**Hand-over after the visit to the schools' supplier**

They sell class sets for junior robot contests and want a small wheeled soccer robot, as a kit that pupils of ten and up finish and program themselves. They expect to take 2,000 a year.

**On the pitch**
- Green carpet with white lines, walls at least 100 mm high, and edges that rise 20 mm over 100 mm. The robot must drive up these edges and back off them.
- It finds the contest's 74 mm infrared ball, sees the lines, and feels walls and ball. A 2 N push at the middle of its front, or at either front corner, must register.
- At least 0.25 m/s on the flat with fresh cells.
- The contest allows a 220 mm circle. The schools' storage trays are 100 mm deep.
- At most 450 g with cells, as pupils carry it about and drop it.

**In the classroom**
- It runs at 4.5 V from ordinary AA cells, changed without tools.
- Programs come over the schools' serial leads, which have 9-pin D-sub plugs.
- Their accessories bolt on with M3 screws at 5 mm pitch. At least eight more three-wire sensors, with 2.5 mm pitch plugs, must find a place.
- Pupils lean on things: allow 100 N on the cells and 40 N on the serial plug as it goes in.
- The teachers want the controller and its parts in plain view.

**Money and making**
- The parts of one kit, without cells, should cost us no more than 35 euros.
- We are a circuit-board maker with a small moulding press. Our moulds must open straight, because we can't pay for sliding cores, and each extra mould has to earn its place.
- Pupils have a screwdriver and small spanners. Whatever must be soldered, pressed or greased, we do at our own bench, so keep that work short.

The designer's answer:

Places are in millimetres from the floor under the board's middle: x to the right, y forward, z up.

## What the pitch and the pupils ask

1. **Weights and leaning hands.** The axle is at y 35 and the rear support at y -49, 84 apart. I estimate 440 g, about 50 of it screws, nuts and washers, with the mass centre 24 behind the axle and 44 up.
   - In play the wheels carry 60/84 of 4.3 N, or 1.5 N each.
   - A 100 N hand on the cells, at y 5, adds 100 × 54/84 = 64 N to the wheels. Each then carries about 33.5 N.
   - The serial plug's 40 N lands almost wholly on the rear support, which then carries 41 N.

## One board for frame and wiring

2. **The controller's board is the chassis.** It is 1.6 mm FR4, 130 × 150, with its top 60 above the floor. A separate 1.5 mm aluminium plate of this outline would weigh 18,400 mm² × 1.5 × 0.0027 = 75 g. A smaller controller board would win back only part of that, and the plate is one more part to pay for. Without a cover, all that stands on top stays in view; the motor bridges, converter and level shifter, which aren't drawn, lie underneath.
   - Under the leaning hand, each wheel bends the board by 32 N × 56 mm = 1,800 N mm.
   - Over the battery holder's 47 mm width, less two screw holes, the section is 40.6 × 1.6²/6 = 17 mm³. The stress is about 105 MPa, and FR4 bears over 300.
   - Holes of 3.2 at 5 mm pitch take the accessories, and ten three-pin ports are drilled. Eight have sockets; the pair beside the rear bracket nuts stays bare, so that a spanner gets at these.

## Driving and pushing

3. **Two driven wheels and a ball caster.** Three omnidirectional wheels would move more freely. A third drive with its bracket weighs about 95 g, though, and replaces a 20 g caster, so the robot would reach 515 g.

4. **Size 130 motors, geared 120:1.** The ratio is (40/12)³ × 39/12 = 120.4. From 18,000 rpm it gives 150 rpm, which is 0.39 m/s on 50 mm tyres.
   - Even at a friction of 1, a tyre slips at 1.5 N × 0.025 m = 0.038 N m.
   - The drive stalls at 0.0024 × 120.4 × 0.62 = 0.18 N m, so a slipping wheel asks for a fifth of stall.
   - One gear pair fewer gives 36:1 and 1.3 m/s, but stalls at about 0.06 N m. Pushing would then load the motor to more than half of stall.

5. **One gear case for both sides.** The ABS case and cover are symmetrical about the gear train, so the left unit is the right one turned over. Two moulds do the work of four, which serves the cost aim. The closed case keeps out carpet fibres. The gears are acetal, and three of the five in each case turn on 2 mm steel pins.

6. **A 3 mm stainless shaft in two sintered bushes.** The wheel's middle lies 6.8 outside the outer bush's centre. The hand's load bends the shaft by 33.5 × 6.8 = 228 N mm, or 90 MPa in a 2.96 mm shaft.

7. **Steel brackets with a skid.** Each drive hangs on a 1.5 mm bracket, laser-cut and bent, so the two hands need no press tools. In 2 mm sheet the pair would weigh 18 g more and take the robot to 458 g. Its nose runs forward to y 66 at 11 above the floor. A ramp of up to 26 degrees clears it, and it lands before the line sensor if the robot pitches forward. The pitch's edge is 11 degrees.

## Keeping the tail down

8. **The caster sits under the serial socket.** The socket is at y -49.7 and the 12 mm steel ball at y -49, so the caster takes almost all of the plug's push. Two laminate cheeks hold the ball in an acetal cup, and one M3 screw draws them against the board.
   - An acetal foot with a round end hangs on each side, at x 30 and y -55, 2 off the floor. It stands 28 outside the line from ball to wheel, so a robot that tips leans 2/28, or 4 degrees, before the foot lands.
   - With the wheels on the pitch's edge and the ball still on the flat, the feet clear the floor by 0.8.

9. **Gentle starts.** Braking, or starting in reverse, lifts the caster at about 24/44 of g, a little over 0.5 g. The controller therefore takes 0.1 s between rest and full speed, which is 0.4 g.

## Feeling, and seeing

10. **Three touch plates of board laminate.** Bought switches with levers would need brackets and leads. Plates need posts, sleeves and springs, but themselves cost only panel area, and their copper carries the signal. Each contact opens when its plate is pushed.
    - The side plates turn 36 degrees and reach 80 from the middle, 15 beyond the board, so a wall beside the robot meets them first.
    - The centre plate slides 3 mm under the front edge.

11. **Two optical sensors.** The ball sensor stands on the front edge with a free view forward. The line sensor hangs on two 45 mm posts and looks down 5 ahead of the axle, where pitching hardly changes its height.

## Current and leads

12. **Three AA cells in an open holder on top.** They give 4.5 V and come out by hand. One slide switch cuts everything. Resettable fuses guard the motor rail, each motor and the logic supply. Two motor pairs and one three-core lead run under the board, each to a keyed plug. A tie round each motor takes the pull off its tabs.

## Making

- Boards, touch plates, caster cheeks, cross plate, motor plates and name plate: FR4, drilled and routed on our own panels.
- Gear cases, covers and wheels: moulded ABS. Gears and ball cups: moulded acetal. All these moulds open straight.
- Tyres: pressed natural rubber.
- Brackets: S355MC steel, laser-cut, bent and zinc-plated.
- Shafts: cold-drawn stainless 303, turned and ground, with the square and flat milled. Sleeves: turned brass. Feet: acetal rod, cut, rounded and tapped.
- Springs: coiled from stainless 304 wire.
- Bought: motors, bushes, pins, caster ball, electronics, holder, spacers and fasteners.

## Assembly

At our bench:
1. Solder the board, with the battery holder screwed on and its pins soldered too. Then fit the name plate, the ball sensor and the line sensor's two posts.
2. Fit the touch plates. Lay each spring in before its post, because a full loop passes no screw head.
3. Press in inserts, pins and bushes. Push on the pinions, fit the motors, drop in shafts and gears, grease, and close the cases.
4. Screw two spacers and the gear motor to each bracket, stretch the tyre over the wheel and clip this onto the shaft.

By the pupils:
1. Put each drive up under the board and add its two nuts.
2. Bolt the caster's cheeks together round the cross plate, cup and ball. Draw it up with its one screw, then bolt the spacer between its cheeks. Screw a foot under the board on each side of it.
3. Hang the line sensor, plug in three leads and add the cells.

For service, a drive comes off once its lead is unplugged and two nuts are undone. Its motor then comes out, pinion and all, after its cable tie is cut and two screws are removed.

## Check against the brief

| Target | Verdict |
|---|---|
| 220 mm circle | Met: about 190, over the touch plates |
| 100 mm tray | Met: 77 |
| 450 g | Not shown: 440 g with cells is an estimate, and the 10 g left must cover its error and the two thermal switches still to come. A full kit, switches included, must be weighed before release, and lightened if it's over; drops are to be tested |
| 0.25 m/s | Met: 0.29 m/s at a quarter of stall torque, fresh cells |
| Pitch edge | To be tested, up and back. By calculation the climb takes 0.84 N, or a tyre friction of 0.33 before the caster's drag |
| 2 N touch | Met by calculation for pushes from the front: 0.7 to 1.1 N at the centre, about 0.1 N to open a corner contact at its tip. A sideways push ahead of a corner plate's pivot, or a narrow one from the front just inboard of it, isn't felt. We must ask the supplier whether a corner has to feel these too |
| 100 N on cells | Met by calculation, for the strength of board, shafts and brackets. Over a front corner of the cells one wheel takes 100 × (76/168 + 25/112) + 1.5 = 69 N. Under that corner the board sees 69 × 31 = 2,100 N mm, or about 105 MPa again. The bracket sees about 285 MPa, which would bend DC01, so the brackets are of S355MC, which bears 355. Its shaft sees 69 × 6.8 = 469 N mm, or 184 MPa, and soft 303 bears only 190, so the shafts are of cold-drawn bar, which bears 350. The spacers' brass studs, 2.35 at the undercut, pass the bracket's bending into the board and have yet to be worked out; if they're too weak, the spacers must be of steel. Over a rear corner the robot tips until a foot lands. By then the lean has moved the hand, 76 up, to 8.5 outside the line from ball to wheel, so the foot carries (100 × 8.5 - 4.3 × 30)/28, or about 26 N. The pitch's edge, met aslant, rises 6 over 30 to one side and touches the feet, so they are smooth and rounded, to glide there as the ball does; this is to be tested. The plastic parts and the board's flexing are to be tested |
| 40 N on plug | The robot stands firm while the push stays within about 4 mm of the socket's middle, which is over the caster; farther to one side, a wheel lifts about 7 mm, until a foot lands. With the push 15 out, at the socket's end, and moved by the lean to 17.6 outside the line from ball to wheel, the foot carries (40 × 17.6 - 4.3 × 30)/28, or about 20 N. The acetal cup and the board's flexing are to be tested |
| 4.5 V, AA cells, no tools | Met: 3 × 1.5 V, lifted by hand from an open holder |
| Serial lead, M3 at 5 mm | Met for the fit: a 9-pin D-sub socket, and 3.2 holes at 5 mm pitch. Loading a program isn't shown; the controller's loader has to be written and tried with the schools' leads |
| Eight more sensors | Met: eight of the ten ports have 2.5 mm sockets, soldered in at our bench |
| Parts in view | Partly met: the controller and all on top are; the motor bridges, converter and level shifter lie underneath. We must ask the supplier whether it's enough to see these from below |
| Finding ball and lines, feeling the ball | To be tested. A free ball may roll off before it gives the centre plate its 0.7 N; if so, the centre springs must be softer |
| Straight-opening moulds, pupils' tools | Met: all seven plastic parts' moulds open along one line, and pupils turn only M2.5 and M3 screws and M3 nuts |
| Short work at our bench | Not timed; a first kit must be built against the clock. Besides soldering and greasing, each kit has 18 inserts, pins, bushes and pinions to press |
| 35 euros | Not costed, nor is it shown that each of the seven moulds, and the tyre's, earns its place at 2,000 kits a year; both sums must be done before moulds are ordered. The board as frame, plates from its panel and one gear case for both sides serve it |

I accept these weak spots, except the first:
- A motor fuse holds 0.5 A and is sure to trip only at 1 A, while a stall takes 0.75 to 1.05 A. On part-used cells a wheel jammed for many minutes could bring the motor's can to 80 to 100 °C, an estimate to be tested. A child could burn a finger there, so each motor needs a thermal switch on its can, in series with its lead, that opens at about 60 °C, which a finger bears for a second or two. This need is missed so far: posts stand on the can's flats, and leads and tie lie round its sides, so the switch's size, place and wiring have to be worked out. In play the motor loses about 0.7 W, against 0.75² × 4.5/1.25 = 2 W when jammed, so its can may near 50 °C; tests with a jammed wheel and in long play must confirm that the switch opens only in the first.
- The reset button stands 20 to the right of the caster. A push of about 8 N, five times what it needs, lifts the left wheel until a foot lands.
- The feet clear the floor by 2 mm and the caster's cup by 3.2 mm, so this is no robot for rescue courses with 10 mm bumps. Its tyres also slip on 25 degree climbs.
- Each motor pinion drives by its press fit alone, so its bore must be gauged.

The model that follows doesn't have the thermal switches yet, and can't be released without them; the supplier's two answers are needed before boards are ordered.

design.py (build123d, millimetres) builds the pieces and their assembly, and ends with product, the parts list, where each made piece names the folder of its shop programs. Its other words: bodies: what moves as one, the first standing still; joins: how the copies of a body hold; joints: a tree, each at 0 in the pose drawn; stops: copies that meet at the end of a range; couples: gears, screws, belts and cables; rolls: how it runs on the floor; springs: their two ends; cables: drawn only; order: each copy with the way it comes from, and how far; show: about six seconds of the product at work; along: threaded on before the wire is fixed; yearly: how many are made in a year; spec: the ratings, loads, sizes and flows of such a product; drives: what moves each axis; tolerances: datums, sizes and fits that matter, by piece. Part 1 of 2:

FILE: design.py
"""Two-wheeled soccer robot whose perforated circuit board is also its chassis. x is to its right, y forward, z up."""

import math

from build123d import *


UP = (Align.CENTER, Align.CENTER, Align.MIN)
DOWN = (Align.CENTER, Align.CENTER, Align.MAX)
SIDES = (1, -1)  # right, left
DRAFT = 1  # degrees, on mouldings

# Standard fasteners; machine screws are class 8.8, and metal threads without a lock nut get a drop of threadlocker, a plastic-safe grade in the gear cases' inserts
SCREW_HEADS = {2.2: (4.2, 1.8), 2.5: (5, 2.1), 3: (5.6, 2.4)}  # ISO 7045 pan heads: across, high
NUT_AF, NUT_H, THIN_NUT_H, LOCK_NUT_H = 5.5, 2.4, 1.5, 4
WASHER_D, WASHER_T = 7, 0.5
M3_HOLE, M25_HOLE, TAPPING_HOLE = 3.2, 2.7, 2.4
CLIP_GROOVE, CLIP_D, CLIP_T, CLIP_SLOT = 2.3, 6, 0.6, 0.7  # E-clip, DIN 6799
INSERT_D, INSERT_L = 4, 4  # brass heat-set insert, M3

# Bracket spacer: a male-female standoff
SPACER_M = 3  # both threads, major diameter
SPACER_PITCH = 0.5  # thread pitch
SPACER_L = 8  # length of the hexagon, the height that it gives
SPACER_STUD = 6  # stud length
SPACER_AF = 5.5  # width across flats
SPACER_DEPTH = 6  # female thread depth

# Chassis
LAMINATE = 1.6
DECK = 60  # top of the chassis
BELLY = DECK - LAMINATE
CHASSIS_W, CHASSIS_L = 130, 150
TAIL_W, TAIL_Y, HIP_Y = 77, -67.5, -41.5
TAIL_HOLLOW_R = 10
GRID = 5
GRID_ROWS = {  # y: runs of holes (first x, last x)
    -70: [(-35, 35)], -65: [(-35, 35)], -60: [(-40, 40)], -55: [(-45, -35), (35, 45)], -50: [(-50, -40), (35, 50)],
    -45: [(-55, -50), (45, 55)], -40: [(-60, -50), (45, 60)], -35: [(-60, -50), (45, 60)],
    **{y: [(-60, -45), (45, 60)] for y in (-30, -25, 15, 20, 25, 30, 35)},
    **{y: [(-60, -50), (50, 60)] for y in range(-20, 15, GRID)},
    40: [(-60, -45), (-25, -15), (20, 25), (45, 60)],
    45: [(-60, -55), (-35, -35), (-25, -15), (20, 25), (35, 35), (55, 60)],
    50: [(-60, -50), (-35, -35), (-20, -15), (15, 20), (35, 35), (50, 60)],
    55: [(-45, -45), (-20, -15), (15, 20), (45, 45)],
    60: [(-20, -15), (15, 20)], 65: [(-20, -15), (15, 20)],
}
GRID_HOLES = [(x, y) for y, runs in GRID_ROWS.items() for a, b in runs for x in range(a, b + 1, GRID)]
RINGED_HOLES = [(-30, -55), (30, -55), (0, 40)]
TIE_HOLE, TIE_HOLE_D = (0, 45.5), 2.5

# Name plate
NAME_AT, NAME_W, NAME_L, NAME_PITCH = (-55, -25), 11, 35, 30

# Battery holder and cells (IEC LR6)
HOLDER_Y, HOLDER_L, HOLDER_W, HOLDER_H, HOLDER_WALL, HOLDER_FLOOR = 5, 58, 47, 17, 1.5, 2
HOLDER_LIP, HOLDER_LIP_H, HOLDER_NOTCH, HOLDER_NOTCH_H = 50, 14.5, 15.5, 7
CELL_D, CELL_L, CELL_PITCH = 14.3, 50.3, 14.8
CELL_Z = HOLDER_FLOOR + CELL_D / 2
CELL_PLUS_X, HOLDER_COLLAR = 26.6, 0.7
CELLS = [(-CELL_PITCH, 1), (0, -1), (CELL_PITCH, 1)]  # y in the holder, and the way the plus end points
HOLDER_SCREWS = [(0, -CELL_PITCH), (0, CELL_PITCH)]
HOLDER_PINS = [(24, -CELL_PITCH), (-24, CELL_PITCH)]  # plus, minus

# Parts on the chassis: places, and pins about those places
CONTROLLER_AT, CONTROLLER_L, CONTROLLER_W, CONTROLLER_H = (-7, -24.6), 34.7, 7.1, 3.3
DIP_PITCH, DIP_ROWS, DIP_SOCKET_H = 2.54, 7.62, 4  # JEDEC MS-001, 28 pins
DIP_PINS = [(way * (6.5 - k) * DIP_PITCH, way * DIP_ROWS / 2) for way in (1, -1) for k in range(14)]
DSUB_AT, DSUB_FLANGE, DSUB_FLANGE_Z, DSUB_TOP, DSUB_FIXING = (0, -49.7), (30.8, 12.5), 6, 12, 25  # DE-9, IEC 60807-3
DSUB_PINS = [((2 - k) * 2.77, 1.42) for k in range(5)] + [((1.5 - k) * 2.77, -1.42) for k in range(4)]
SWITCH_AT, SWITCH_L, SWITCH_W, SWITCH_H = (19.3, -23.5), 14, 6.5, 7.5
SWITCH_LEVER, SWITCH_LEVER_H, SWITCH_TRAVEL = 2.5, 5, 2.5
SWITCH_PINS, SWITCH_LEG_X, SWITCH_FRAME = [(-4, 0), (0, 0), (4, 0)], 7.2, 0.4
START_AT, START = (19.5, -36), dict(side=12, cover=10, pegs=8, high=8.5, button=6.8, top=6.2, ring=0, span=12.5, apart=5)
RESET_AT, RESET = (20.3, -50), dict(side=6, cover=6, pegs=4.3, high=5, button=3.5, top=3.2, ring=4.4, span=6.5, apart=4.5)
RESET_TURN = -90  # its legs stand in front and behind
BUTTON_BODY_H, BUTTON_TRAVEL = 3.5, 0.25
LED_X, LED_Y, LED_PITCH = -19, -54.5, 5
LEDS = [(LED_X, LED_Y + k * LED_PITCH) for k in range(4)]  # green first
LED_PINS = [(-1.27, 0), (1.27, 0)]
XH_PITCH, XH_W, XH_H, XH_MATED = 2.5, 5.75, 7, 9.8  # JST XH
CONTACT_GRIP = 0.06  # a socket's contacts are sprung apart by their pin
PORT_X, PORT_YS = 32.5, (29.3, 17.8, 6.3, -15.3, -26.8)  # ten sensor ports
BARE_PORT_Y = -15.3  # this pair has no sockets, so that a spanner reaches the bracket nuts
BUS_PORTS, POWER_PORT, VREF_LINK = [(-PORT_X, -40), (-40, -40)], (PORT_X, -41), (-2.5, -32.3)
MOTOR_PORT_X, MOTOR_SOCKET_Y, MOTOR_PADS_Y, MOTOR_FILTER_Y = 44.5, -17, -7.5, 3
LINE_PORT = (12.5, 41)

# Ball sensor, on four spacers over a 2 mm socket
EYE_Y, EYE_W, EYE_L, EYE_T, EYE_LIFT = 62.5, 25, 23, 1.0, 5
EYE_SCREWS = [(s * 10, dy) for dy in (-7.5, 7.5) for s in SIDES]  # rear pair first
EYE_SOCKET_Y, EYE_SOCKET_H, EYE_PITCH = 51.4, 3.5, 2
EYE_PINS = [((k - 3.5) * EYE_PITCH, 0) for k in range(8)]
EYE_HEADER_Y = EYE_SOCKET_Y + EYE_PITCH / 2

# Line sensor, hung from the ball sensor's rear screws; it looks down just ahead of the axle, where pitching hardly changes its height
LINE_POST_L, LINE_W, LINE_FRONT, LINE_REAR = 45, 28, 5, -20
LINE_Y, LINE_Z = EYE_Y + EYE_SCREWS[0][1], BELLY - LINE_POST_L - LAMINATE
LINE_SCREWS = [(x, 0) for x, _ in EYE_SCREWS[:2]]
LINE_LAMP, LINE_EYE = (-2.4, -15), (2.4, -15)
LINE_PINS = [(0, 1.27), (0, -1.27)]
LED_D, LED_H, LED_FLANGE_D, LED_FLANGE_H = 3, 5.15, 3.8, 1
HOOD_WALL, HOOD_L = 0.4, 5

# Sleeve on which the three touch plates turn or slide
SLEEVE_D, SLEEVE_H, SLEEVE_HOLE, SLEEVE_PLAY, SLEEVE_EDGE = 7, 5, 5, 0.3, 0.2
SLEEVE_NECK, SLEEVE_NECK_H = SLEEVE_HOLE - SLEEVE_PLAY, LAMINATE + SLEEVE_PLAY
SLEEVE_L = SLEEVE_H + SLEEVE_NECK_H

# Side bumper: the right one about its pivot; the left one is the same plate turned over
PIVOT = (50, 69)
BUMPER_Z = DECK + SLEEVE_H
BUMPER_OUTLINE = [(-16, -5), (-15, 3.5), (6, 13.5), (17.5, 9.5), (30.5, -18.5), (25, -20), (15, -15.5), (8, -19.5), (2.5, -17.5), (0, -12.5)]
BUMPER_EYE, BUMPER_EYE_D = (12, -7), 12
BUMPER_POST = (9.5, -10.5)
CONTACT_ANGLE, CONTACT_REACH = 229, WASHER_D / 2 + 1.5  # the washer rests against the post
BUMPER_CONTACT = (BUMPER_POST[0] + CONTACT_REACH * math.cos(math.radians(CONTACT_ANGLE)), BUMPER_POST[1] + CONTACT_REACH * math.sin(math.radians(CONTACT_ANGLE)))
CONTACT_RELIEF = 4.8  # the eye is cut back round the post, under the washer, so that the post never rests on bare laminate
BUMPER_HOOK, HOOK_HOLE = (-13.5, -3.9), 1.5
HOLE_REACH, POST_REACH = math.hypot(*BUMPER_EYE), math.hypot(*BUMPER_POST)
BUMPER_SWING = round(math.degrees(math.atan2(*BUMPER_POST) - math.atan2(*BUMPER_EYE)  # until the eye's front rim meets the post
                                  + math.acos((HOLE_REACH ** 2 + POST_REACH ** 2 - (BUMPER_EYE_D / 2 - 1.5) ** 2) / (2 * HOLE_REACH * POST_REACH))), 1)
POST = (PIVOT[0] + BUMPER_POST[0], PIVOT[1] + BUMPER_POST[1])
SPRING_POST, SPRING_POST_H = (25, 55), 6

# Tension springs with a full loop at each end, wide enough for an M3 post; drawn as tubes from loop's end to loop's end
SPRING_D, LOOP_REACH = 3.7, 1.5  # a loop lies in the thread on its post's far side
SIDE_SPRING = dict(wire=0.35, coils=19.25)  # crossed loops, one round the post and one through the plate's hole: 0.5 N at rest, 1.8 N at the stop
CENTRE_SPRING = dict(wire=0.3, coils=22)  # 0.4 N at rest, 0.6 N at the stop
SIDE_SPRING_Z = DECK + 3.5  # at its post

# Centre bumper, under the front edge
NOSE_Z = BELLY - SLEEVE_H - LAMINATE
NOSE_HOLLOW_Y, NOSE_LOBE, NOSE_SHOULDER = 85, (20.5, 87), (44, 77)
NOSE_TRAVEL, NOSE_SPARE = 3, 0.3  # the spare length of the slots lets both contacts close
NOSE_GUIDES = [SPRING_POST, (25, 70)]
NOSE_POST, NOSE_EYE_D = (45, 45), 9
NOSE_EYE = (NOSE_POST[0], NOSE_POST[1] + NOSE_EYE_D / 2 - 1.5)  # its plated rim rests against the post
NOSE_HOOK, NOSE_HOOK_DROP = (33, 57), 7.2  # a post under the plate; its spring lies level, from the end of the front guide screw
NOSE_SPRING_Z = NOSE_Z - NOSE_HOOK_DROP + SPRING_D / 2 + 0.15

# Caster: two cheeks, drawn up by a cross plate; outlines are (y, z)
CASTER_SCREW, CHEEK_GAP = (0, -65), 7
CHEEK_OUTLINE = [(-75, BELLY), (-75, 48), (-67, 44), (-66.5, 36), (-70, 32), (-70, 29), (-57, 14.5), (-41, 14.5), (-41, 24), (-56, 48), (-56, BELLY)]
CHEEK_TIE = (-62.5, 30.5)
CROSS_Z, CROSS_L, CROSS_TAB = 49.4, 15, 7
CASTER_Y, BALL_D, BALL_PLAY = -49, 12, 0.3
CUP_WALL, CUP_MOUTH, CUP_TONGUE_W, CUP_TONGUE_H = 1.8, 2.8, 15, 16.5
CUP_SCREWS = [(-4, 13), (4, 13)]  # from the ball's centre

# Tail feet: they hang just off the floor, and land when a hand tips the robot
TAIL_FEET, TAIL_FOOT_D, TAIL_FOOT_GAP, TAIL_FOOT_BORE = RINGED_HOLES[:2], 6, 2, 12
TAIL_FOOT_L = BELLY - TAIL_FOOT_GAP

# Drive: all of it lies under the chassis
AXLE_Y, TYRE_D, TYRE_W, TRACK = 35, 50, 14, 112
AXLE_Z = TYRE_D / 2
MODULE, PRESSURE_ANGLE, SHIFT, BACKLASH, ROOT_ROUND = 0.5, 20, 0.3, 0.08, 0.12
PINION_TEETH, CLUSTER_TEETH, OUTPUT_TEETH = 12, 40, 39
STAGE = MODULE * (PINION_TEETH + CLUSTER_TEETH) / 2
LAST_STAGE = MODULE * (PINION_TEETH + OUTPUT_TEETH) / 2
RATIO = (CLUSTER_TEETH / PINION_TEETH) ** 3 * OUTPUT_TEETH / PINION_TEETH  # 120.4
CLUSTER_FACE, CLUSTER_L, LEVEL, OUTPUT_FACE, OUTPUT_L, PINION_L = 2.5, 6.5, 3.5, 3, 4.3, 8
CLUSTER_HUB_D, GEAR_HUB_D, GEAR_WEB_D, GEAR_WEB = 4.4, 7, 15.6, 1.7
BUSH_BORE, BUSH_D, BUSH_L, BUSH_BOSS = 3, 6, 4, 9.2  # sintered bush, ISO 2795
PIN_D, PIN_L, PIN_SEAT, PIN_SPARE, PIN_PLAY = 2, 14, 4, 0.7, 0.02  # ISO 2338; the cover's pockets take the longest pin
SHAFT_D, SHAFT_L, SHAFT_FLAT_L, SHAFT_EDGE = BUSH_BORE - 0.04, 34, 12, 0.3
SHAFT_FLAT = SHAFT_D - 0.5
COLLAR_D, COLLAR_EDGE, SQUARE, SQUARE_L = 4, 0.2, 3.1, 4  # the shaft's collar ends in a square that drives the output gear
RUNNING, END_PLAY, SLIP_FIT = 0.2, 0.3, 0.06
PINION_PRESS, PIN_PRESS, BUSH_PRESS = 0.05, 0.02, 0.05  # acetal pinions for a 2 mm shaft have a 1.95 bore

# Gear case: x along the train from the axle, z outward along the axle from the motor's face
CASE_X, CASE_FRONT, CASE_REAR, CASE_H, CASE_W, CASE_WALL, CASE_R = 30, 14, -64, 28, 17.8, 1.6, 3.4
CASE_SPLIT, CASE_CORING, CASE_FLOOR = CASE_W - CASE_WALL, 7.6, 1.2
CASE_SCREWS = [(x, s * (CASE_H / 2 - CASE_R)) for x in (CASE_FRONT - CASE_R, CASE_REAR + CASE_R) for s in SIDES]
CLUSTERS = [(-LAST_STAGE - (2 - k) * STAGE, CASE_WALL + 0.5 + k * LEVEL) for k in range(3)]  # x and z, from the motor on
CASE_FEET, FOOT_D, FOOT_H = [(0, 9.5), (0, -9.5), (CLUSTERS[1][0], 0)], 2 * INSERT_D, INSERT_L + 1  # their inserts are screwed tight to the bracket
OUTPUT_Z = CLUSTERS[2][1] + LEVEL
MOTOR_X, PINION_Z = CLUSTERS[0][0] - STAGE, CLUSTERS[0][1]
PINION_HOLE = MODULE * (PINION_TEETH + 2 + 2 * SHIFT) + 2 * RUNNING  # the motor goes in and out with its pinion on
PIN_BOSS, PIN_CORING, PIN_ZS = 4.3, 2, [z - PIN_SEAT for _, z in CLUSTERS]
SHAFT_Z, PILOT_D = 0.7, 6.4
BUSH_ZS = (CASE_WALL, OUTPUT_Z + OUTPUT_L + END_PLAY)
COLLAR_FROM, SQUARE_FROM = (z + END_PLAY / 2 - SHAFT_Z for z in (CASE_WALL + BUSH_L, OUTPUT_Z))  # from the shaft's inner end; collar and gear take the thrust
WHEEL_HUB_Z = SHAFT_Z + SHAFT_L - SHAFT_FLAT_L
WHEEL_Z, WHEEL_HUB_L = TRACK / 2 - CASE_X, 10
CLIP_Z = WHEEL_HUB_Z + WHEEL_HUB_L + 0.15
GROOVE_FROM = CLIP_Z - SHAFT_Z - (CLIP_SLOT - CLIP_T) / 2

# Motor, size 130: a collar pilots its can, and a plate on two posts clamps it from behind
MOTOR_D, MOTOR_FLATS, MOTOR_L, MOTOR_CAP, MOTOR_TAB, MOTOR_TAB_X = 20.1, 15.1, 25, 5, 3, 6.6
MOTOR_BOSS, MOTOR_BOSS_H, MOTOR_HUB, MOTOR_HUB_H, MOTOR_SHAFT_D, MOTOR_SHAFT_L = 6.1, 1.6, 10, 2.3, 2, 9
MOTOR_PLAY, MOTOR_COLLAR_H, MOTOR_COLLAR_T, MOTOR_PLATE_W, MOTOR_TIE_Z = 0.05, 4, 1.3, 22, -15
MOTOR_POST_D, MOTOR_POST_L, MOTOR_PILOT = 5.4, MOTOR_L - 0.2, 9  # the posts are shorter than the shortest can
MOTOR_POSTS = [(0, s * (MOTOR_FLATS / 2 + 2 * MOTOR_PLAY + MOTOR_POST_D / 2)) for s in SIDES]
LEAD_D = 1.2
MOTOR_RPM, MOTOR_STALL, GEAR_EFFICIENCY = 18000, 0.0024, 0.62  # at 4.5 V

# Wheel and tyre
RIM_D, RIM_WALL, RIM_BEAD, RIM_BEAD_W, HUB_D, SPOKES = 42, 1.6, 0.6, 3, 7, 5
TYRE_STRETCH, TREADS, TREAD_W, TREAD_DEPTH = 1, 30, 1.6, 0.8

# Drive bracket, on two spacers; its nose is the skid, which leaves 26 degrees to a ramp and lands before the line sensor can
BRACKET_SCREWS = [(35, -5), (30, 45)]
BRACKET_T, BRACKET_R, BRACKET_DROP, BRACKET_HOLE = 1.5, 1, SPACER_L, 3.4
BRACKET_X, BRACKET_TOP = CASE_X - FOOT_H, BELLY - BRACKET_DROP
BRACKET_REAR, BRACKET_FRONT, BRACKET_EDGE_X, BRACKET_EAR, BRACKET_RELIEF = 1.5, 39.2, 40, 9, 2
BRACKET_FOOT, SKID_Y, SKID_R, SKID_ROOT_Z = AXLE_Z - CASE_H / 2, 66, 4, 28
BRACKET_WINDOW, BRACKET_WINDOW_D = (21.5, 33), 14  # y and z


def both(point):
    return [(s * point[0], point[1]) for s in SIDES]


def about(centre, offsets):
    return [(centre[0] + dx, centre[1] + dy) for dx, dy in offsets]


def row(count, along):
    """The pins of a 2.5 mm connector."""
    return [tuple((k - (count - 1) / 2) * XH_PITCH * a for a in along) for k in range(count)]


def button_pins(span, apart, turn=0, **_):
    return [tuple(Vector(sx * span / 2, sy * apart / 2).rotate(Axis.Z, turn))[:2] for sy in (1, -1) for sx in (-1, 1)]


# Plated holes of the chassis: name: (places in the order of the pins, drill)
CHASSIS_PINS = {
    "controller": (about(CONTROLLER_AT, DIP_PINS), 0.8),
    "serial": (about(DSUB_AT, DSUB_PINS), 1.0),
    "serial shell": (about(DSUB_AT, both((DSUB_FIXING / 2, 0))), 3.2),
    "switch": (about(SWITCH_AT, SWITCH_PINS), 1.4),
    "switch frame": (about(SWITCH_AT, both((SWITCH_LEG_X, 0))), 1.4),
    "start": (about(START_AT, button_pins(**START)), 1.2),
    "reset": (about(RESET_AT, button_pins(**RESET, turn=RESET_TURN)), 1.0),
    "battery": (about((0, HOLDER_Y), HOLDER_PINS), 1.2),
    **{f"led {k}": (about(at, LED_PINS), 0.9) for k, at in enumerate(LEDS)},
    **{f"port {2 * k + 1 + (s > 0)}": (about((s * PORT_X, y), row(3, (0, s))), 1.0) for k, y in enumerate(PORT_YS) for s in SIDES},
    **{f"bus {k}": (about(at, row(4, (0, -1))), 0.9) for k, at in enumerate(BUS_PORTS)},
    "power out": (about(POWER_PORT, row(3, (0, 1))), 0.9),
    "reference": (about(VREF_LINK, row(2, (1, 0))), 0.9),
    **{f"motor {what} {s}": (about((s * MOTOR_PORT_X, y), row(2, (0, -1))), drill) for s in SIDES
       for what, y, drill in (("socket", MOTOR_SOCKET_Y, 1.0), ("pads", MOTOR_PADS_Y, 1.0), ("filter", MOTOR_FILTER_Y, 0.8))},
    "line": (about(LINE_PORT, row(3, (1, 0))), 1.0),
    "eye": (about((0, EYE_HEADER_Y), EYE_PINS) + about((0, EYE_HEADER_Y - EYE_PITCH), EYE_PINS), 0.8),
}
CONTACT_POSTS = both(SPRING_POST) + both(POST) + both(NOSE_POST)
CHASSIS_SCREWS = (both(PIVOT) + both(NOSE_GUIDES[1]) + both(BRACKET_SCREWS[0]) + both(BRACKET_SCREWS[1])
                  + about((0, HOLDER_Y), HOLDER_SCREWS))
NAME_SCREWS = [(0, s * NAME_PITCH / 2) for s in SIDES]


def holes(places, d):
    """Round holes in the sketch that is being built."""
    with Locations(*places):
        Circle(d / 2, mode=Mode.SUBTRACT)


def corners(sketch, *points):
    return [v for v in sketch.vertices() if any(math.dist((v.X, v.Y), p) < 0.01 for p in points)]


def outline(points):
    """A plain face through the points, whichever way round they run."""
    with BuildSketch(mode=Mode.PRIVATE) as face:
        with BuildLine():
            Polyline(*points, close=True)
        make_face()
    return face.sketch


# ---------------------------------------------------------------- laminate pieces

def make_chassis():
    half = [(TAIL_W / 2, -CHASSIS_L / 2), (TAIL_W / 2, TAIL_Y), (CHASSIS_W / 2, HIP_Y), (CHASSIS_W / 2, CHASSIS_L / 2)]
    with BuildPart() as chassis:
        with BuildSketch() as plan:
            Polygon(*half, *[(-x, y) for x, y in reversed(half)], align=None)
            for corner, radius in zip(half, (2, TAIL_HOLLOW_R, 2, 3)):
                fillet(corners(plan, *both(corner)), radius)
        extrude(amount=LAMINATE)
        with BuildSketch():
            with Locations(*GRID_HOLES, *RINGED_HOLES, *CONTACT_POSTS, *CHASSIS_SCREWS):
                Circle(M3_HOLE / 2)
            with Locations(*about((0, EYE_Y), EYE_SCREWS)):
                Circle(M25_HOLE / 2)
            with Locations(TIE_HOLE):
                Circle(TIE_HOLE_D / 2)
            for places, drill in CHASSIS_PINS.values():
                with Locations(*places):
                    Circle(drill / 2)
        extrude(amount=LAMINATE, mode=Mode.SUBTRACT)
    return chassis.part


def make_side_bumper():
    with BuildPart() as bumper:
        with BuildSketch() as plan:
            Polygon(*reversed(BUMPER_OUTLINE), align=None)
            fillet(corners(plan, *BUMPER_OUTLINE[2:4]), 6)
            fillet(corners(plan, *BUMPER_OUTLINE[:2], *BUMPER_OUTLINE[5:]), 2)
            fillet(corners(plan, BUMPER_OUTLINE[4]), 1.2)
            holes([(0, 0)], SLEEVE_HOLE)
            holes([BUMPER_EYE], BUMPER_EYE_D)
            holes([BUMPER_POST], CONTACT_RELIEF)
            holes([BUMPER_CONTACT], M3_HOLE)
            holes([BUMPER_HOOK], HOOK_HOLE)
        extrude(amount=LAMINATE)
    return bumper.part


def make_centre_bumper():
    """Drawn in the chassis's x and y, at rest."""
    arm = NOSE_EYE_D / 2 + 3
    rear = [(NOSE_EYE[0] + arm, 64), (NOSE_EYE[0] + arm, NOSE_EYE[1] - arm), (NOSE_EYE[0] - arm, NOSE_EYE[1] - arm), (NOSE_EYE[0] - arm, 53),
            (31, 53), (27, 49.5), (19.5, 49.5), (19.5, 64)]  # arms round the bracket spacers
    with BuildPart() as bumper:
        with BuildSketch() as plan:
            with BuildLine():
                for s in SIDES:
                    front = [(s * x, y) for x, y in ((0, NOSE_HOLLOW_Y), NOSE_LOBE, NOSE_SHOULDER)]
                    TangentArc(front[0], (front[1][0] / 2, (NOSE_HOLLOW_Y + NOSE_LOBE[1]) / 2), tangent=(s, 0))
                    TangentArc(front[1], (front[1][0] / 2, (NOSE_HOLLOW_Y + NOSE_LOBE[1]) / 2), tangent=(-s, 0))
                    TangentArc(front[1], front[2], tangent=(s, 0))
                    Polyline(front[2], *[(s * x, y) for x, y in rear])
                Line(*both(rear[-1]))
            make_face()
            fillet(corners(plan, *[p for k in (1, 2) for p in both(rear[k])]), 6)
            fillet(corners(plan, *[p for k in (0, 3, 4, 5, 6, 7) for p in both(rear[k])]), 2.5)
            for x, y in [p for guide in NOSE_GUIDES for p in both(guide)]:  # the slots' front ends stop the plate
                with Locations((x, y + (NOSE_TRAVEL - SLEEVE_PLAY - NOSE_SPARE) / 2)):
                    SlotCenterToCenter(NOSE_TRAVEL + NOSE_SPARE, SLEEVE_HOLE, rotation=90, mode=Mode.SUBTRACT)
            holes(both(NOSE_EYE), NOSE_EYE_D)
            holes(both(NOSE_HOOK), M3_HOLE)
        extrude(amount=LAMINATE, dir=(0, 0, 1))
    return bumper.part


def make_name_plate():
    with BuildPart() as plate:
        with BuildSketch():
            RectangleRounded(NAME_W, NAME_L, 0.6)
            holes(NAME_SCREWS, M25_HOLE)
        extrude(amount=LAMINATE)
    return plate.part


def make_caster_cheek():
    with BuildPart() as cheek:
        with BuildSketch() as plan:
            Polygon(*CHEEK_OUTLINE, align=None)
            fillet(corners(plan, *CHEEK_OUTLINE[2:4], *CHEEK_OUTLINE[6:10]), 3)
            fillet(corners(plan, *CHEEK_OUTLINE[:2], *CHEEK_OUTLINE[4:6], CHEEK_OUTLINE[-1]), 0.8)
            holes([CHEEK_TIE, *about((CASTER_Y, BALL_D / 2), CUP_SCREWS)], M3_HOLE)
            with Locations((CASTER_SCREW[1], CROSS_Z + LAMINATE / 2 - 0.1)):  # the cross plate bears on the slot's top
                SlotCenterToCenter(CROSS_TAB + 0.2, LAMINATE + 0.2, mode=Mode.SUBTRACT)
        extrude(amount=LAMINATE)
    return cheek.part


def make_cross_plate():
    with BuildPart() as plate:
        with BuildSketch() as plan:
            Rectangle(CHEEK_GAP - 1.2, CROSS_L)
            Rectangle(CHEEK_GAP + 2 * LAMINATE + 1.2, CROSS_TAB)
            fillet(plan.vertices(), 0.6)
            holes([(0, 0)], M3_HOLE)
        extrude(amount=LAMINATE)
    return plate.part


def make_motor_plate():
    """It lies on the motor's end cap, round its hub and tabs."""
    with BuildPart() as plate:
        with BuildSketch() as plan:
            RectangleRounded(MOTOR_PLATE_W, 2 * MOTOR_POSTS[0][1] + 6.4, 8)
            holes([(0, 0)], MOTOR_HUB + 0.3)
            SlotCenterToCenter(2 * MOTOR_TAB_X - 0.6, 2.6, mode=Mode.SUBTRACT)
            holes(MOTOR_POSTS, TAPPING_HOLE)
        extrude(amount=LAMINATE)
    return plate.part


def make_ball_sensor():
    with BuildPart() as board:
        with BuildSketch():
            RectangleRounded(EYE_W, EYE_L, 1)
            holes(EYE_SCREWS, M25_HOLE)
            holes(about((0, EYE_HEADER_Y - EYE_Y), EYE_PINS), 0.8)
        extrude(amount=EYE_T)
    return board.part


def make_line_sensor():
    with BuildPart() as board:
        with BuildSketch():
            with Locations((0, (LINE_FRONT + LINE_REAR) / 2)):
                RectangleRounded(LINE_W, LINE_FRONT - LINE_REAR, 3)
            holes(LINE_SCREWS, M25_HOLE)
            holes(row(3, (1, 0)), 1.0)
            holes(about(LINE_LAMP, LINE_PINS) + about(LINE_EYE, LINE_PINS), 0.9)
        extrude(amount=LAMINATE)
    return board.part


# ---------------------------------------------------------------- drive

def teeth(count, shift, phase=0.0):
    """The section of an involute spur gear, with a tooth at phase degrees from +x."""
    pitch, angle = MODULE * count / 2, math.radians(PRESSURE_ANGLE)
    base, root, tip = pitch * math.cos(angle), pitch - MODULE * (1.25 - shift), pitch + MODULE * (1 + shift)
    thick = MODULE * (math.pi / 2 + 2 * shift * math.tan(angle)) - BACKLASH / 2

    def flank(k, side, r):
        roll = math.acos(min(base / r, 1))
        turn = math.radians(phase + 360 * k / count) + side * (thick / (2 * pitch) + math.tan(angle) - angle - math.tan(roll) + roll)
        return r * math.cos(turn), r * math.sin(turn)

    radii, foot, edges = (base, (base + tip) / 2, tip), root + ROOT_ROUND, []
    for k in range(count):
        edges += [Edge.make_line(flank(k, -1, foot), flank(k, -1, base)), Edge.make_three_point_arc(*[flank(k, -1, r) for r in radii]),
                  Edge.make_line(flank(k, -1, tip), flank(k, 1, tip)), Edge.make_three_point_arc(*[flank(k, 1, r) for r in radii[::-1]]),
                  Edge.make_line(flank(k, 1, base), flank(k, 1, foot)), Edge.make_three_point_arc(flank(k, 1, foot), flank(k + 0.5, 0, root), flank(k + 1, -1, foot))]
    return Face(Wire(edges))


def bore(d, low, high, lead_low=0.0, lead_high=0.0, at=(0, 0)):
    """A hole along z with lead-in chamfers, cut from the part that is being built."""
    with Locations((*at, low)):
        Cylinder(d / 2, high - low, align=UP, mode=Mode.SUBTRACT)
        if lead_low:
            Cone(d / 2 + lead_low, d / 2, lead_low, align=UP, mode=Mode.SUBTRACT)
    if lead_high:
        with Locations((*at, high)):
            Cone(d / 2, d / 2 + lead_high, lead_high, align=DOWN, mode=Mode.SUBTRACT)


def boss(d, root, tip, at=(0, 0)):
    """A round boss, d across at its root, that narrows toward its tip."""
    narrow = d / 2 - abs(tip - root) * math.tan(math.radians(DRAFT))
    with Locations((*at, min(root, tip))):
        Cone(*((d / 2, narrow) if tip > root else (narrow, d / 2)), abs(tip - root), align=UP)


def cored(d, floor, mouth, at=(0, 0), lead=0.0):
    """A blind hole, d across at its floor, that opens by half a degree toward its mouth and the lead-in there."""
    deep = abs(mouth - floor)
    wide = d / 2 + deep * math.tan(math.radians(DRAFT / 2 + 0.1))
    with Locations(Plane((*at, mouth), z_dir=(0, 0, floor - mouth))):
        Cone(wide, d / 2, deep, align=UP, mode=Mode.SUBTRACT)
        if lead:
            Cone(wide + lead, wide - lead, 2 * lead, align=UP, mode=Mode.SUBTRACT)


def pilot(mouth, floor, at):
    """The hole for a 2.2 tapping screw, with its lead-in."""
    with Locations(Plane((*at, mouth), z_dir=(0, 0, floor - mouth))):
        Cone(0.92, 0.82, abs(floor - mouth), align=UP, mode=Mode.SUBTRACT)
        Cone(1.3, 0.8, 0.5, align=UP, mode=Mode.SUBTRACT)


def make_motor_pinion():
    """The motor's shaft stops on the floor of its bore."""
    with BuildPart() as pinion:
        extrude(teeth(PINION_TEETH, SHIFT), PINION_L)
        bore(MOTOR_SHAFT_D - PINION_PRESS, 0, MOTOR_SHAFT_L - PINION_Z, lead_low=0.3)
    return pinion.part


def gear_hollow(hub, face):
    """The ring that cores a gear to an even web from below; the gate's stub lies in it, clear of the next gear."""
    with BuildSketch(mode=Mode.PRIVATE) as ring:
        Circle(GEAR_WEB_D / 2)
        Circle(hub / 2, mode=Mode.SUBTRACT)
    return extrude(ring.sketch, face - GEAR_WEB, mode=Mode.PRIVATE)


def make_cluster_gear():
    with BuildPart() as gear:
        extrude(teeth(CLUSTER_TEETH, -SHIFT, 180 / CLUSTER_TEETH), CLUSTER_FACE)
        extrude(teeth(PINION_TEETH, SHIFT), CLUSTER_L)
        add(gear_hollow(CLUSTER_HUB_D, CLUSTER_FACE), mode=Mode.SUBTRACT)
        bore(PIN_D + RUNNING, 0, CLUSTER_L, lead_low=0.3)
    return gear.part


def make_output_gear():
    """It slips over the shaft's square and stops on the collar."""
    with BuildPart() as gear:
        extrude(teeth(OUTPUT_TEETH, -SHIFT), OUTPUT_FACE)
        add(gear_hollow(GEAR_HUB_D, OUTPUT_FACE), mode=Mode.SUBTRACT)
        boss(GEAR_HUB_D, OUTPUT_FACE, OUTPUT_L)
        with BuildSketch():
            Rectangle(SQUARE + SLIP_FIT, SQUARE + SLIP_FIT)
            Circle((COLLAR_D + RUNNING) / 2, mode=Mode.INTERSECT)
        extrude(amount=OUTPUT_L, mode=Mode.SUBTRACT)
    return gear.part


def make_output_shaft():
    """The flat drives the wheel, and its end is the wheel's shoulder."""
    with BuildPart() as shaft:
        Cylinder(SHAFT_D / 2, SHAFT_L, align=UP)
        chamfer(shaft.edges().filter_by(GeomType.CIRCLE), SHAFT_EDGE)
        with Locations((0, 0, COLLAR_FROM)):
            Cylinder(COLLAR_D / 2, SQUARE_FROM + SQUARE_L - COLLAR_FROM, align=UP)
        chamfer(shaft.edges().filter_by(GeomType.CIRCLE).group_by(SortBy.RADIUS)[-1].sort_by(Axis.Z)[-1], COLLAR_EDGE)
        with BuildSketch(Plane.XY.offset(SQUARE_FROM)):
            Circle(COLLAR_D)
            Rectangle(SQUARE, SQUARE, mode=Mode.SUBTRACT)
        extrude(amount=SQUARE_L, mode=Mode.SUBTRACT)
        with BuildSketch(Plane.XY.offset(GROOVE_FROM)):
            Circle(SHAFT_D)
            Circle(CLIP_GROOVE / 2, mode=Mode.SUBTRACT)
        extrude(amount=CLIP_SLOT, mode=Mode.SUBTRACT)
        with Locations((SHAFT_FLAT - SHAFT_D / 2, 0, SHAFT_L)):
            Box(SHAFT_D, SHAFT_D, SHAFT_FLAT_L, align=(Align.MIN, Align.CENTER, Align.MAX), mode=Mode.SUBTRACT)
    return shaft.part


def motor_section(more, z, at=(0, 0)):
    """The section of the motor's can at z, larger all round by more."""
    with BuildSketch(Plane.XY.offset(z), mode=Mode.PRIVATE) as section:
        with Locations(at):
            Circle(MOTOR_D / 2 + more)
            Rectangle(2 * MOTOR_D, MOTOR_FLATS + 2 * more, mode=Mode.INTERSECT)
    return section.sketch


def case_plan(inset, z, bosses=0.0):
    """The gear case's outline at z, drawn in by inset, less corner bosses of the radius given."""
    with BuildSketch(Plane.XY.offset(z), mode=Mode.PRIVATE) as plan:
        with Locations(((CASE_FRONT + CASE_REAR) / 2, 0)):
            RectangleRounded(CASE_FRONT - CASE_REAR - 2 * inset, CASE_H - 2 * inset, CASE_R - inset)
        if bosses:
            for x, y in CASE_SCREWS:
                with Locations((x + math.copysign(CASE_R, x), y + math.copysign(CASE_R, y))):
                    RectangleRounded(2 * (CASE_R + bosses), 2 * (CASE_R + bosses), bosses, mode=Mode.SUBTRACT)
    return plan.sketch


def make_gear_case():
    lean = math.tan(math.radians(DRAFT))
    deep = (CASE_SPLIT - CASE_WALL) * lean
    with BuildPart() as case:
        extrude(case_plan(0, CASE_SPLIT), -CASE_SPLIT, taper=DRAFT)
        loft([case_plan(CASE_WALL + deep, CASE_WALL, 2.8 + deep), case_plan(CASE_WALL, CASE_SPLIT, 2.8)], ruled=True, mode=Mode.SUBTRACT)
        fillet(case.faces().filter_by(Plane.XY).sort_by(Axis.Z)[1].edges(), 0.5)
        motor = (MOTOR_X, 0)
        extrude(motor_section(MOTOR_PLAY + MOTOR_COLLAR_T, 0, motor), -MOTOR_COLLAR_H, taper=DRAFT)
        loft([motor_section(MOTOR_PLAY + more, z, motor) for more, z in ((0, 0), (0.04, 0.4 - MOTOR_COLLAR_H), (0.4, -MOTOR_COLLAR_H))], ruled=True, mode=Mode.SUBTRACT)
        bore(PINION_HOLE, 0, CASE_WALL, lead_low=0.3, at=motor)
        for at in about(motor, MOTOR_POSTS):
            boss(MOTOR_POST_D, 0, -MOTOR_POST_L, at)
            cored(1.9, MOTOR_PILOT - MOTOR_L, CASE_WALL, at)
            pilot(-MOTOR_POST_L, MOTOR_PILOT - MOTOR_L, at)
        boss(PIN_BOSS, 0, PIN_ZS[0] - CASE_FLOOR, (CLUSTERS[0][0], 0))
        for (x, z), pin in zip(CLUSTERS, PIN_ZS):
            boss(PIN_BOSS, CASE_WALL, z, (x, 0))
            bore(PIN_D - PIN_PRESS, pin, pin + 0.6 * PIN_SEAT, at=(x, 0))
            cored(PIN_D - PIN_PRESS, pin + 0.6 * PIN_SEAT, z, (x, 0), lead=0.3)
        cored(PIN_CORING, PIN_ZS[2] - CASE_FLOOR, 0, (CLUSTERS[2][0], 0))
        for at in CASE_FEET:
            boss(FOOT_D + 0.2, 0, -FOOT_H, at)
            cored(INSERT_D - 0.1, 0, -FOOT_H, at, lead=0.3)
        boss(PILOT_D, 0, -FOOT_H - BRACKET_T)  # pilots the case in the bracket
        chamfer(case.edges().filter_by(GeomType.CIRCLE).filter_by_position(Axis.Z, -FOOT_H - BRACKET_T - 0.1, -FOOT_H - 0.1), 0.3)
        boss(BUSH_BOSS, CASE_WALL, CASE_WALL + BUSH_L)
        bore(BUSH_D - BUSH_PRESS, CASE_WALL, CASE_WALL + BUSH_L, lead_high=0.4)
        cored(BUSH_BORE + 2 * RUNNING, CASE_WALL - FOOT_H - BRACKET_T, CASE_WALL)
        for at in CASE_SCREWS:  # cored out behind the pilot hole
            cored(3, CASE_CORING, 0, at)
            pilot(CASE_SPLIT, CASE_CORING, at)
    return case.part


def make_gear_cover():
    seat = BUSH_ZS[1]
    with BuildPart() as cover:
        extrude(case_plan(0, CASE_SPLIT), CASE_WALL, taper=DRAFT)
        with BuildSketch(Plane.XY.offset(CASE_SPLIT)):  # tongues pilot it in the case
            with Locations(*[(x, s * (CASE_H / 2 - CASE_WALL - 0.7)) for x in (CLUSTERS[0][0], CLUSTERS[2][0] - 2) for s in SIDES]):
                Rectangle(14, 1.2)
            with Locations((CASE_FRONT - CASE_WALL - 0.7, 0), (CASE_REAR + CASE_WALL + 0.7, 0)):
                Rectangle(1.2, 9)
        extrude(amount=-1.2, taper=5)
        floors = [pin + PIN_L + PIN_SPARE for pin in PIN_ZS]
        boss(PIN_BOSS + 0.7, CASE_W, floors[2] + CASE_FLOOR, (CLUSTERS[2][0], 0))
        cored(PIN_CORING, floors[0] + CASE_FLOOR, CASE_W, (CLUSTERS[0][0], 0))
        for (x, z), floor in zip(CLUSTERS, floors):
            boss(PIN_BOSS, CASE_SPLIT, z + CLUSTER_L + END_PLAY, (x, 0))
            cored(PIN_D + PIN_PLAY, floor, z + CLUSTER_L + END_PLAY, (x, 0), lead=0.5)
        boss(BUSH_BOSS + 0.8, CASE_W, WHEEL_HUB_Z - 0.5)
        bore(GEAR_HUB_D + 0.6, CASE_SPLIT, seat)
        bore(BUSH_D - BUSH_PRESS, seat, seat + BUSH_L, lead_low=0.4)
        bore(BUSH_BORE + 2 * RUNNING, seat, WHEEL_HUB_Z)
        for at in CASE_SCREWS:
            bore(TAPPING_HOLE, CASE_SPLIT, CASE_W, at=at)
    return cover.part


def make_wheel():
    """About its middle plane, +z outward."""
    rim, half, web = RIM_D / 2, TYRE_W / 2, RIM_WALL / 2
    lean, hub_end = half * math.tan(math.radians(DRAFT)), WHEEL_HUB_Z - WHEEL_Z
    side = [(rim + RIM_BEAD, RIM_BEAD_W / 2 - RIM_BEAD), (rim, RIM_BEAD_W / 2), (rim - lean, half - 0.4), (rim - lean - 0.4, half),
            (rim - RIM_WALL, half), (rim - RIM_WALL - lean, web), (HUB_D / 2 + lean, web)]
    with BuildPart() as wheel:
        with BuildSketch(mode=Mode.PRIVATE) as section:
            Polygon(*side, (HUB_D / 2, hub_end + WHEEL_HUB_L), (0, hub_end + WHEEL_HUB_L), (0, hub_end), (HUB_D / 2, hub_end), *[(r, -z) for r, z in reversed(side)], align=None)
            fillet(corners(section, *[(r, way * z) for r, z in side[-2:] for way in (1, -1)]), 0.6)
        revolve(Plane.XZ * section.sketch, axis=Axis.Z)
        with BuildSketch() as windows:
            Circle(rim - 4.5)
            Circle(HUB_D, mode=Mode.SUBTRACT)
            with PolarLocations(rim / 2, SPOKES):
                Rectangle(rim, 5.5, mode=Mode.SUBTRACT)
            fillet(windows.vertices(), 1)
        extrude(amount=web, both=True, mode=Mode.SUBTRACT)
        with BuildSketch(Plane.XY.offset(web)):  # a rib on each spoke
            with PolarLocations((rim - 1 + HUB_D / 2 - 0.5) / 2, SPOKES):
                Rectangle(rim - 1 - HUB_D / 2 + 0.5, 1.3)
        extrude(amount=3.5, taper=DRAFT)
        with BuildSketch(Plane.XY.offset(hub_end)):
            Circle((SHAFT_D + SLIP_FIT) / 2)
            with Locations((SHAFT_FLAT - SHAFT_D / 2 + SLIP_FIT / 2, 0)):
                Rectangle(SHAFT_D, SHAFT_D, align=(Align.MIN, Align.CENTER), mode=Mode.SUBTRACT)
        extrude(amount=TYRE_W, mode=Mode.SUBTRACT)
    return wheel.part


def make_tyre():
    seat, half = (RIM_D - TYRE_STRETCH) / 2, TYRE_W / 2
    side = [(TYRE_D / 2, half), (seat, half), (seat, RIM_BEAD_W / 2 + 0.1), (seat + RIM_BEAD + 0.1, RIM_BEAD_W / 2 - RIM_BEAD)]
    with BuildPart() as tyre:
        with BuildSketch(Plane.XZ) as section:
            Polygon(*side, *[(r, -z) for r, z in reversed(side)], align=None)
            fillet(section.vertices().group_by(Axis.X)[-1], 1.5)
        revolve(axis=Axis.Z)
        for way in (1, -1):  # two staggered rows of grooves beside a smooth band
            with BuildSketch(Plane.XY.offset(way)):
                with PolarLocations(TYRE_D / 2, TREADS, start_angle=(2 + way) * 90 / TREADS):
                    Rectangle(2 * TREAD_DEPTH, TREAD_W)
            extrude(amount=way * half, mode=Mode.SUBTRACT)
    return tyre.part


def bracket_flange():
    """The flange from above, as far as the bend: a strip with an ear for each screw, clear of the bend."""
    root, ends = BRACKET_X + BRACKET_R, []
    for (x, y), end, way in zip(BRACKET_SCREWS, (BRACKET_REAR, BRACKET_FRONT), (-1, 1)):
        inner, tip, neck = x - BRACKET_EAR / 2, y + way * BRACKET_EAR / 2, end + way * BRACKET_RELIEF
        ends.append([(root, end), (root + 1, end), (root + 1, neck), (inner, neck), (inner, tip), (BRACKET_EDGE_X, tip)])
    with BuildSketch(mode=Mode.PRIVATE) as flange:
        Polygon(*ends[0], *reversed(ends[1]), align=None)
        fillet(corners(flange, *ends[0][4:], *ends[1][4:]), 2.5)
        fillet(corners(flange, *ends[0][1:4], *ends[1][1:4]), 0.6)
        holes(BRACKET_SCREWS, M3_HOLE)
    return flange.sketch


def bracket_web():
    """The web from the side (y, z), as far as the bend."""
    root = BRACKET_TOP - BRACKET_T - BRACKET_R
    points = [(BRACKET_REAR, root), (BRACKET_REAR, AXLE_Z - 5), (BRACKET_REAR + 20, BRACKET_FOOT), (SKID_Y, BRACKET_FOOT), (SKID_Y, BRACKET_FOOT + 2 * SKID_R),
              (BRACKET_FRONT, SKID_ROOT_Z), (BRACKET_FRONT, root)]
    with BuildSketch(mode=Mode.PRIVATE) as web:
        Polygon(*points, align=None)
        fillet(corners(web, *points[1:-1]), SKID_R)
        holes(about((AXLE_Y, AXLE_Z), CASE_FEET), BRACKET_HOLE)
        holes([(AXLE_Y, AXLE_Z)], PILOT_D)
        holes([BRACKET_WINDOW], BRACKET_WINDOW_D)
    return web.sketch


def make_right_bracket():
    """Drawn where it sits under the chassis."""
    with BuildPart() as bracket:
        extrude(Plane.XY.offset(BRACKET_TOP) * bracket_flange(), -BRACKET_T)
        extrude(Plane.YZ.offset(BRACKET_X) * bracket_web(), -BRACKET_T)
        with BuildSketch(Plane.XZ.offset(-BRACKET_REAR)):
            with Locations((BRACKET_X + BRACKET_R, BRACKET_TOP - BRACKET_T - BRACKET_R)):
                Circle(BRACKET_R + BRACKET_T)
                Circle(BRACKET_R, mode=Mode.SUBTRACT)
                Rectangle(4, 4, align=(Align.MAX, Align.MIN), mode=Mode.INTERSECT)
        extrude(amount=BRACKET_REAR - BRACKET_FRONT)
    return bracket.part


def make_left_bracket():
    with BuildPart() as bracket:
        add(make_right_bracket())
        mirror(about=Plane.YZ, mode=Mode.REPLACE)
    return bracket.part


# ---------------------------------------------------------------- small made pieces

def make_sleeve():
    with BuildPart() as sleeve:
        Cylinder(SLEEVE_D / 2, SLEEVE_H, align=UP)
        Cylinder(SLEEVE_NECK / 2, SLEEVE_L, align=UP)
        rims = sleeve.edges().filter_by(GeomType.CIRCLE).group_by(Axis.Z)
        chamfer(rims[0] + rims[-1], SLEEVE_EDGE)
        bore(M3_HOLE, 0, SLEEVE_L)
    return sleeve.part


def make_tail_foot():
    """From the chassis down: tapped at its top, round at its end."""
    with BuildPart() as foot:
        Cylinder(TAIL_FOOT_D / 2, TAIL_FOOT_L, align=UP)
        fillet(foot.edges().group_by(Axis.Z)[-1], TAIL_FOOT_D / 2 - 0.2)
        bore(3, 0, TAIL_FOOT_BORE)
    return foot.part


def make_spring(length, wire, **_):
    with BuildPart() as spring:
        Cylinder(SPRING_D / 2, length, align=UP)
        bore(SPRING_D - 2 * wire, 0, length)
    return spring.part


def cup_mouth():
    """All that lies below the ball cup's mouth, which leans for draft."""
    return Pos(0, -CUP_MOUTH, 0) * Rot(-3, 0, 0) * Solid.make_box(40, 20, 40, Plane((-20, -20, -20)))


def make_ball_cup():
    """One of two like halves, about the ball's centre: y up, z away from the face where they meet."""
    seat = (BALL_D + BALL_PLAY) / 2
    with BuildPart() as cup:
        with BuildSketch() as tongue:
            Rectangle(CUP_TONGUE_W, CUP_TONGUE_H, align=(Align.CENTER, Align.MIN))
            fillet(tongue.vertices().group_by(Axis.Y)[-1], 3)
        extrude(amount=CHEEK_GAP / 2, taper=DRAFT)
        Sphere(seat + CUP_WALL, arc_size1=0, rotation=(0, 0, -90), align=None)
        Sphere(seat, rotation=(0, 0, -90), mode=Mode.SUBTRACT)
        add(cup_mouth(), mode=Mode.SUBTRACT)
        for at in CUP_SCREWS:
            bore(M3_HOLE, 0, CHEEK_GAP / 2, at=at)
    return cup.part


# ---------------------------------------------------------------- bought parts

def make_screw(d, length):
    across, high = SCREW_HEADS[d]
    with BuildPart() as screw:
        Cylinder(across / 2, high, align=UP)
        fillet(screw.edges().group_by(Axis.Z)[-1], 0.55 * high)
        Cylinder(d / 2, length, align=DOWN)
        chamfer(screw.edges().group_by(Axis.Z)[0], 0.12 * d)
        with BuildSketch(Plane.XY.offset(high)):
            Rectangle(0.5 * across, 0.22 * d)
            Rectangle(0.22 * d, 0.5 * across)
        extrude(amount=-0.6 * high, mode=Mode.SUBTRACT)
    return screw.part


def make_countersunk_screw():
    with BuildPart() as screw:
        Cone(1.5, 3.35, 1.85, align=DOWN)
        Cylinder(1.5, 8, align=DOWN)
        with BuildSketch():
            RegularPolygon(1, 6, major_radius=False)
        extrude(amount=-1.2, mode=Mode.SUBTRACT)
    return screw.part


def make_nut(d, flats, high):
    """A hexagon nut, or a long one: a standoff."""
    with BuildPart() as nut:
        Cylinder(0.59 * flats, high, align=UP)
        chamfer(nut.edges().filter_by(GeomType.CIRCLE), 0.07 * flats)
        with BuildSketch():
            RegularPolygon(flats / 2, 6, major_radius=False)
        extrude(amount=high, mode=Mode.INTERSECT)
        bore(d, 0, min(high, 6))
        bore(d, max(high - 6, 0), high)
    return nut.part

def make_spacer_standoff():
    up, down = (Align.CENTER, Align.CENTER, Align.MIN), (Align.CENTER, Align.CENTER, Align.MAX)
    with BuildPart() as standoff:
        Cylinder(0.59 * SPACER_AF, SPACER_L, align=up)
        chamfer(standoff.edges().filter_by(GeomType.CIRCLE), 0.08 * SPACER_AF)  # turned ends, which cut the hexagon's corners
        with BuildSketch():
            RegularPolygon(SPACER_AF / 2, 6, major_radius=False, rotation=30)
        extrude(amount=SPACER_L, mode=Mode.INTERSECT)
        with Locations((0, 0, SPACER_L)):
            Cylinder(SPACER_M / 2, SPACER_DEPTH, align=down, mode=Mode.SUBTRACT)  # female thread, at its major diameter
        Cylinder(SPACER_M / 2 - 0.65 * SPACER_PITCH, 1.5 * SPACER_PITCH, align=down)  # undercut
        with Locations((0, 0, -1.5 * SPACER_PITCH)):
            Cylinder(SPACER_M / 2, SPACER_STUD - 1.5 * SPACER_PITCH, align=down)  # stud
        chamfer(standoff.edges().group_by(Axis.Z)[0], 0.6 * SPACER_PITCH)
    return standoff.part


def make_ring(inside, outside, high):
    """A washer or a round spacer."""
    with BuildPart() as ring:
        Cylinder(outside / 2, high, align=UP)
        bore(inside, 0, high)
    return ring.part


def make_lock_nut():
    with BuildPart() as nut:
        add(make_nut(3, NUT_AF, NUT_H))
        with Locations((0, 0, NUT_H)):
            Cylinder(2.6, LOCK_NUT_H - NUT_H, align=UP)
        fillet(nut.edges().group_by(Axis.Z)[-1], 0.5)
        bore(3, 0, LOCK_NUT_H)
    return nut.part


def make_insert():
    with BuildPart() as insert:
        Cylinder(INSERT_D / 2, INSERT_L, align=DOWN)
        bore(3, -INSERT_L, 0)
    return insert.part


def make_bush():
    with BuildPart() as bush:
        add(make_ring(BUSH_BORE, BUSH_D, BUSH_L))
        chamfer(bush.edges().filter_by(GeomType.CIRCLE), 0.2)
    return bush.part


def make_pin(d, length):
    with BuildPart() as pin:
        Cylinder(d / 2, length, align=UP)
        chamfer(pin.edges().filter_by(GeomType.CIRCLE), 0.2)
    return pin.part


def make_ball():
    with BuildPart() as ball:
        Sphere(BALL_D / 2)
    return ball.part


def make_motor():
    with BuildPart() as motor:
        extrude(motor_section(0, 0), MOTOR_CAP - MOTOR_L)
        extrude(motor_section(-0.5, MOTOR_CAP - MOTOR_L), -MOTOR_CAP)  # end cap
        fillet(motor.faces().sort_by(Axis.Z)[-1].edges(), 0.9)
        Cylinder(MOTOR_BOSS / 2, MOTOR_BOSS_H, align=UP)
        with Locations((0, 0, -MOTOR_L)):
            Cylinder(MOTOR_HUB / 2, MOTOR_HUB_H, align=DOWN)
            with Locations(*both((MOTOR_TAB_X, 0))):
                Box(0.4, 2, MOTOR_TAB, align=DOWN)
        bore(MOTOR_SHAFT_D + 0.04, -MOTOR_L - MOTOR_HUB_H, MOTOR_BOSS_H)  # open behind, so that an anvil backs the shaft as the pinion goes on
    return motor.part


def make_cable_tie():
    """Drawn tight round the motor, its two posts and its two leads."""
    post = MOTOR_POST_D / 2 + MOTOR_TIE_Z * math.tan(math.radians(DRAFT))
    with BuildPart() as tie:
        for strap, mode in ((1, Mode.ADD), (0, Mode.SUBTRACT)):
            with BuildSketch():
                for places, radius in (([(0, 0)], MOTOR_D / 2), (MOTOR_POSTS, post), (both(((MOTOR_D + LEAD_D) / 2, 0)), LEAD_D / 2)):
                    with Locations(*places):
                        Circle(radius + strap)
                make_hull()
            extrude(amount=2.5, mode=mode)
        with PolarLocations(MOTOR_D / 2 + 0.7, 1, start_angle=35):  # its head
            with Locations((0, 0, 1.25)):
                Box(3.6, 5, 4.7, align=(Align.MIN, Align.CENTER, Align.CENTER))
    return tie.part


def make_clip():
    """Its mouth is toward +x."""
    with BuildPart() as clip:
        with BuildSketch():
            Circle(CLIP_D / 2)
            Circle(CLIP_GROOVE / 2, mode=Mode.SUBTRACT)
            Rectangle(CLIP_D, 0.85 * CLIP_GROOVE, align=(Align.MIN, Align.CENTER), mode=Mode.SUBTRACT)
            holes([(-0.75, 1.2), (-0.75, -1.2)], 1.1)
        extrude(amount=CLIP_T)
    return clip.part


def make_cell():
    with BuildPart() as cell:
        Cylinder(CELL_D / 2, CELL_L - 1.2, align=UP)
        fillet(cell.edges().filter_by(GeomType.CIRCLE), 0.5)
        Cylinder(2.55, CELL_L, align=UP)
    return cell.part


def make_battery_holder():
    inside, bed = HOLDER_L - 2 * HOLDER_WALL, CELL_PITCH / 2
    with BuildPart() as holder:
        with BuildSketch(Plane.YZ) as ends:
            Rectangle(HOLDER_W, HOLDER_H, align=(Align.CENTER, Align.MIN))
            fillet(ends.vertices().group_by(Axis.Y)[-1], HOLDER_H - CELL_Z)
        extrude(amount=HOLDER_L / 2, both=True)
        with BuildSketch(Plane.YZ):  # the side walls curl over the outer cells
            with Locations((0, CELL_Z)):
                SlotCenterToCenter(2 * CELL_PITCH, CELL_D + 0.01)
            with Locations((0, HOLDER_LIP_H)):
                Rectangle(HOLDER_W, HOLDER_H, align=(Align.CENTER, Align.MIN))
        extrude(amount=inside / 2, both=True, mode=Mode.SUBTRACT)
        with Locations((0, 0, HOLDER_NOTCH_H)):
            Box(HOLDER_NOTCH, HOLDER_W, HOLDER_H, align=UP, mode=Mode.SUBTRACT)
            with Locations(*both(((inside + HOLDER_LIP) / 4, 0))):
                Box((inside - HOLDER_LIP) / 2, HOLDER_W, HOLDER_H, align=UP, mode=Mode.SUBTRACT)
        with Locations((0, bed, 0), (0, -bed, 0)):  # ribs part the cells
            Box(inside, 1, 4, align=UP)
            with Locations(*both((inside / 2, 0))):
                Box(3, 0.7, HOLDER_H - 2, align=UP)
        with Locations(*[Location((way * inside / 2, y, CELL_Z), (0, -90 * way, 0)) for y, way in CELLS]):  # each cell's pip is sprung into a collar
            Cylinder(4.2, inside / 2 - CELL_PLUS_X + HOLDER_COLLAR, align=UP)
            Cylinder(2.75, inside / 2 - CELL_PLUS_X + HOLDER_COLLAR, align=UP, mode=Mode.SUBTRACT)
        for at in HOLDER_SCREWS:
            bore(M3_HOLE, 0, HOLDER_FLOOR, lead_high=1.8, at=at)
            bore(M3_HOLE + 3.6, HOLDER_FLOOR, HOLDER_FLOOR + 2, at=at)
    return holder.part


def make_holder_contacts():
    """A coil spring at each minus end, an eyelet at each plus end, and two solder pins."""
    wall = HOLDER_L / 2 - HOLDER_WALL
    long = wall + CELL_PLUS_X - CELL_L - 0.3  # it presses 0.3 into the cell
    coil = Helix(pitch=long / 4, height=long, radius=4.4, cone_angle=-18)
    with BuildPart() as spring:
        with BuildSketch(Plane(coil @ 0, z_dir=coil % 0)):
            Circle(0.3)
        sweep(path=coil, is_frenet=True)
    with BuildPart() as contacts:
        with Locations(*[Location((-way * (wall - 0.3), y, CELL_Z), (0, 90 * way, 0)) for y, way in CELLS]):
            add(spring.part)
        with Locations(*[Location((way * wall, y, CELL_Z), (0, -90 * way, 0)) for y, way in CELLS]):
            Cylinder(2.5, wall - CELL_PLUS_X, align=UP)
        with Locations(*HOLDER_PINS):
            Cylinder(0.45, 3.5, align=DOWN)
    return contacts.part
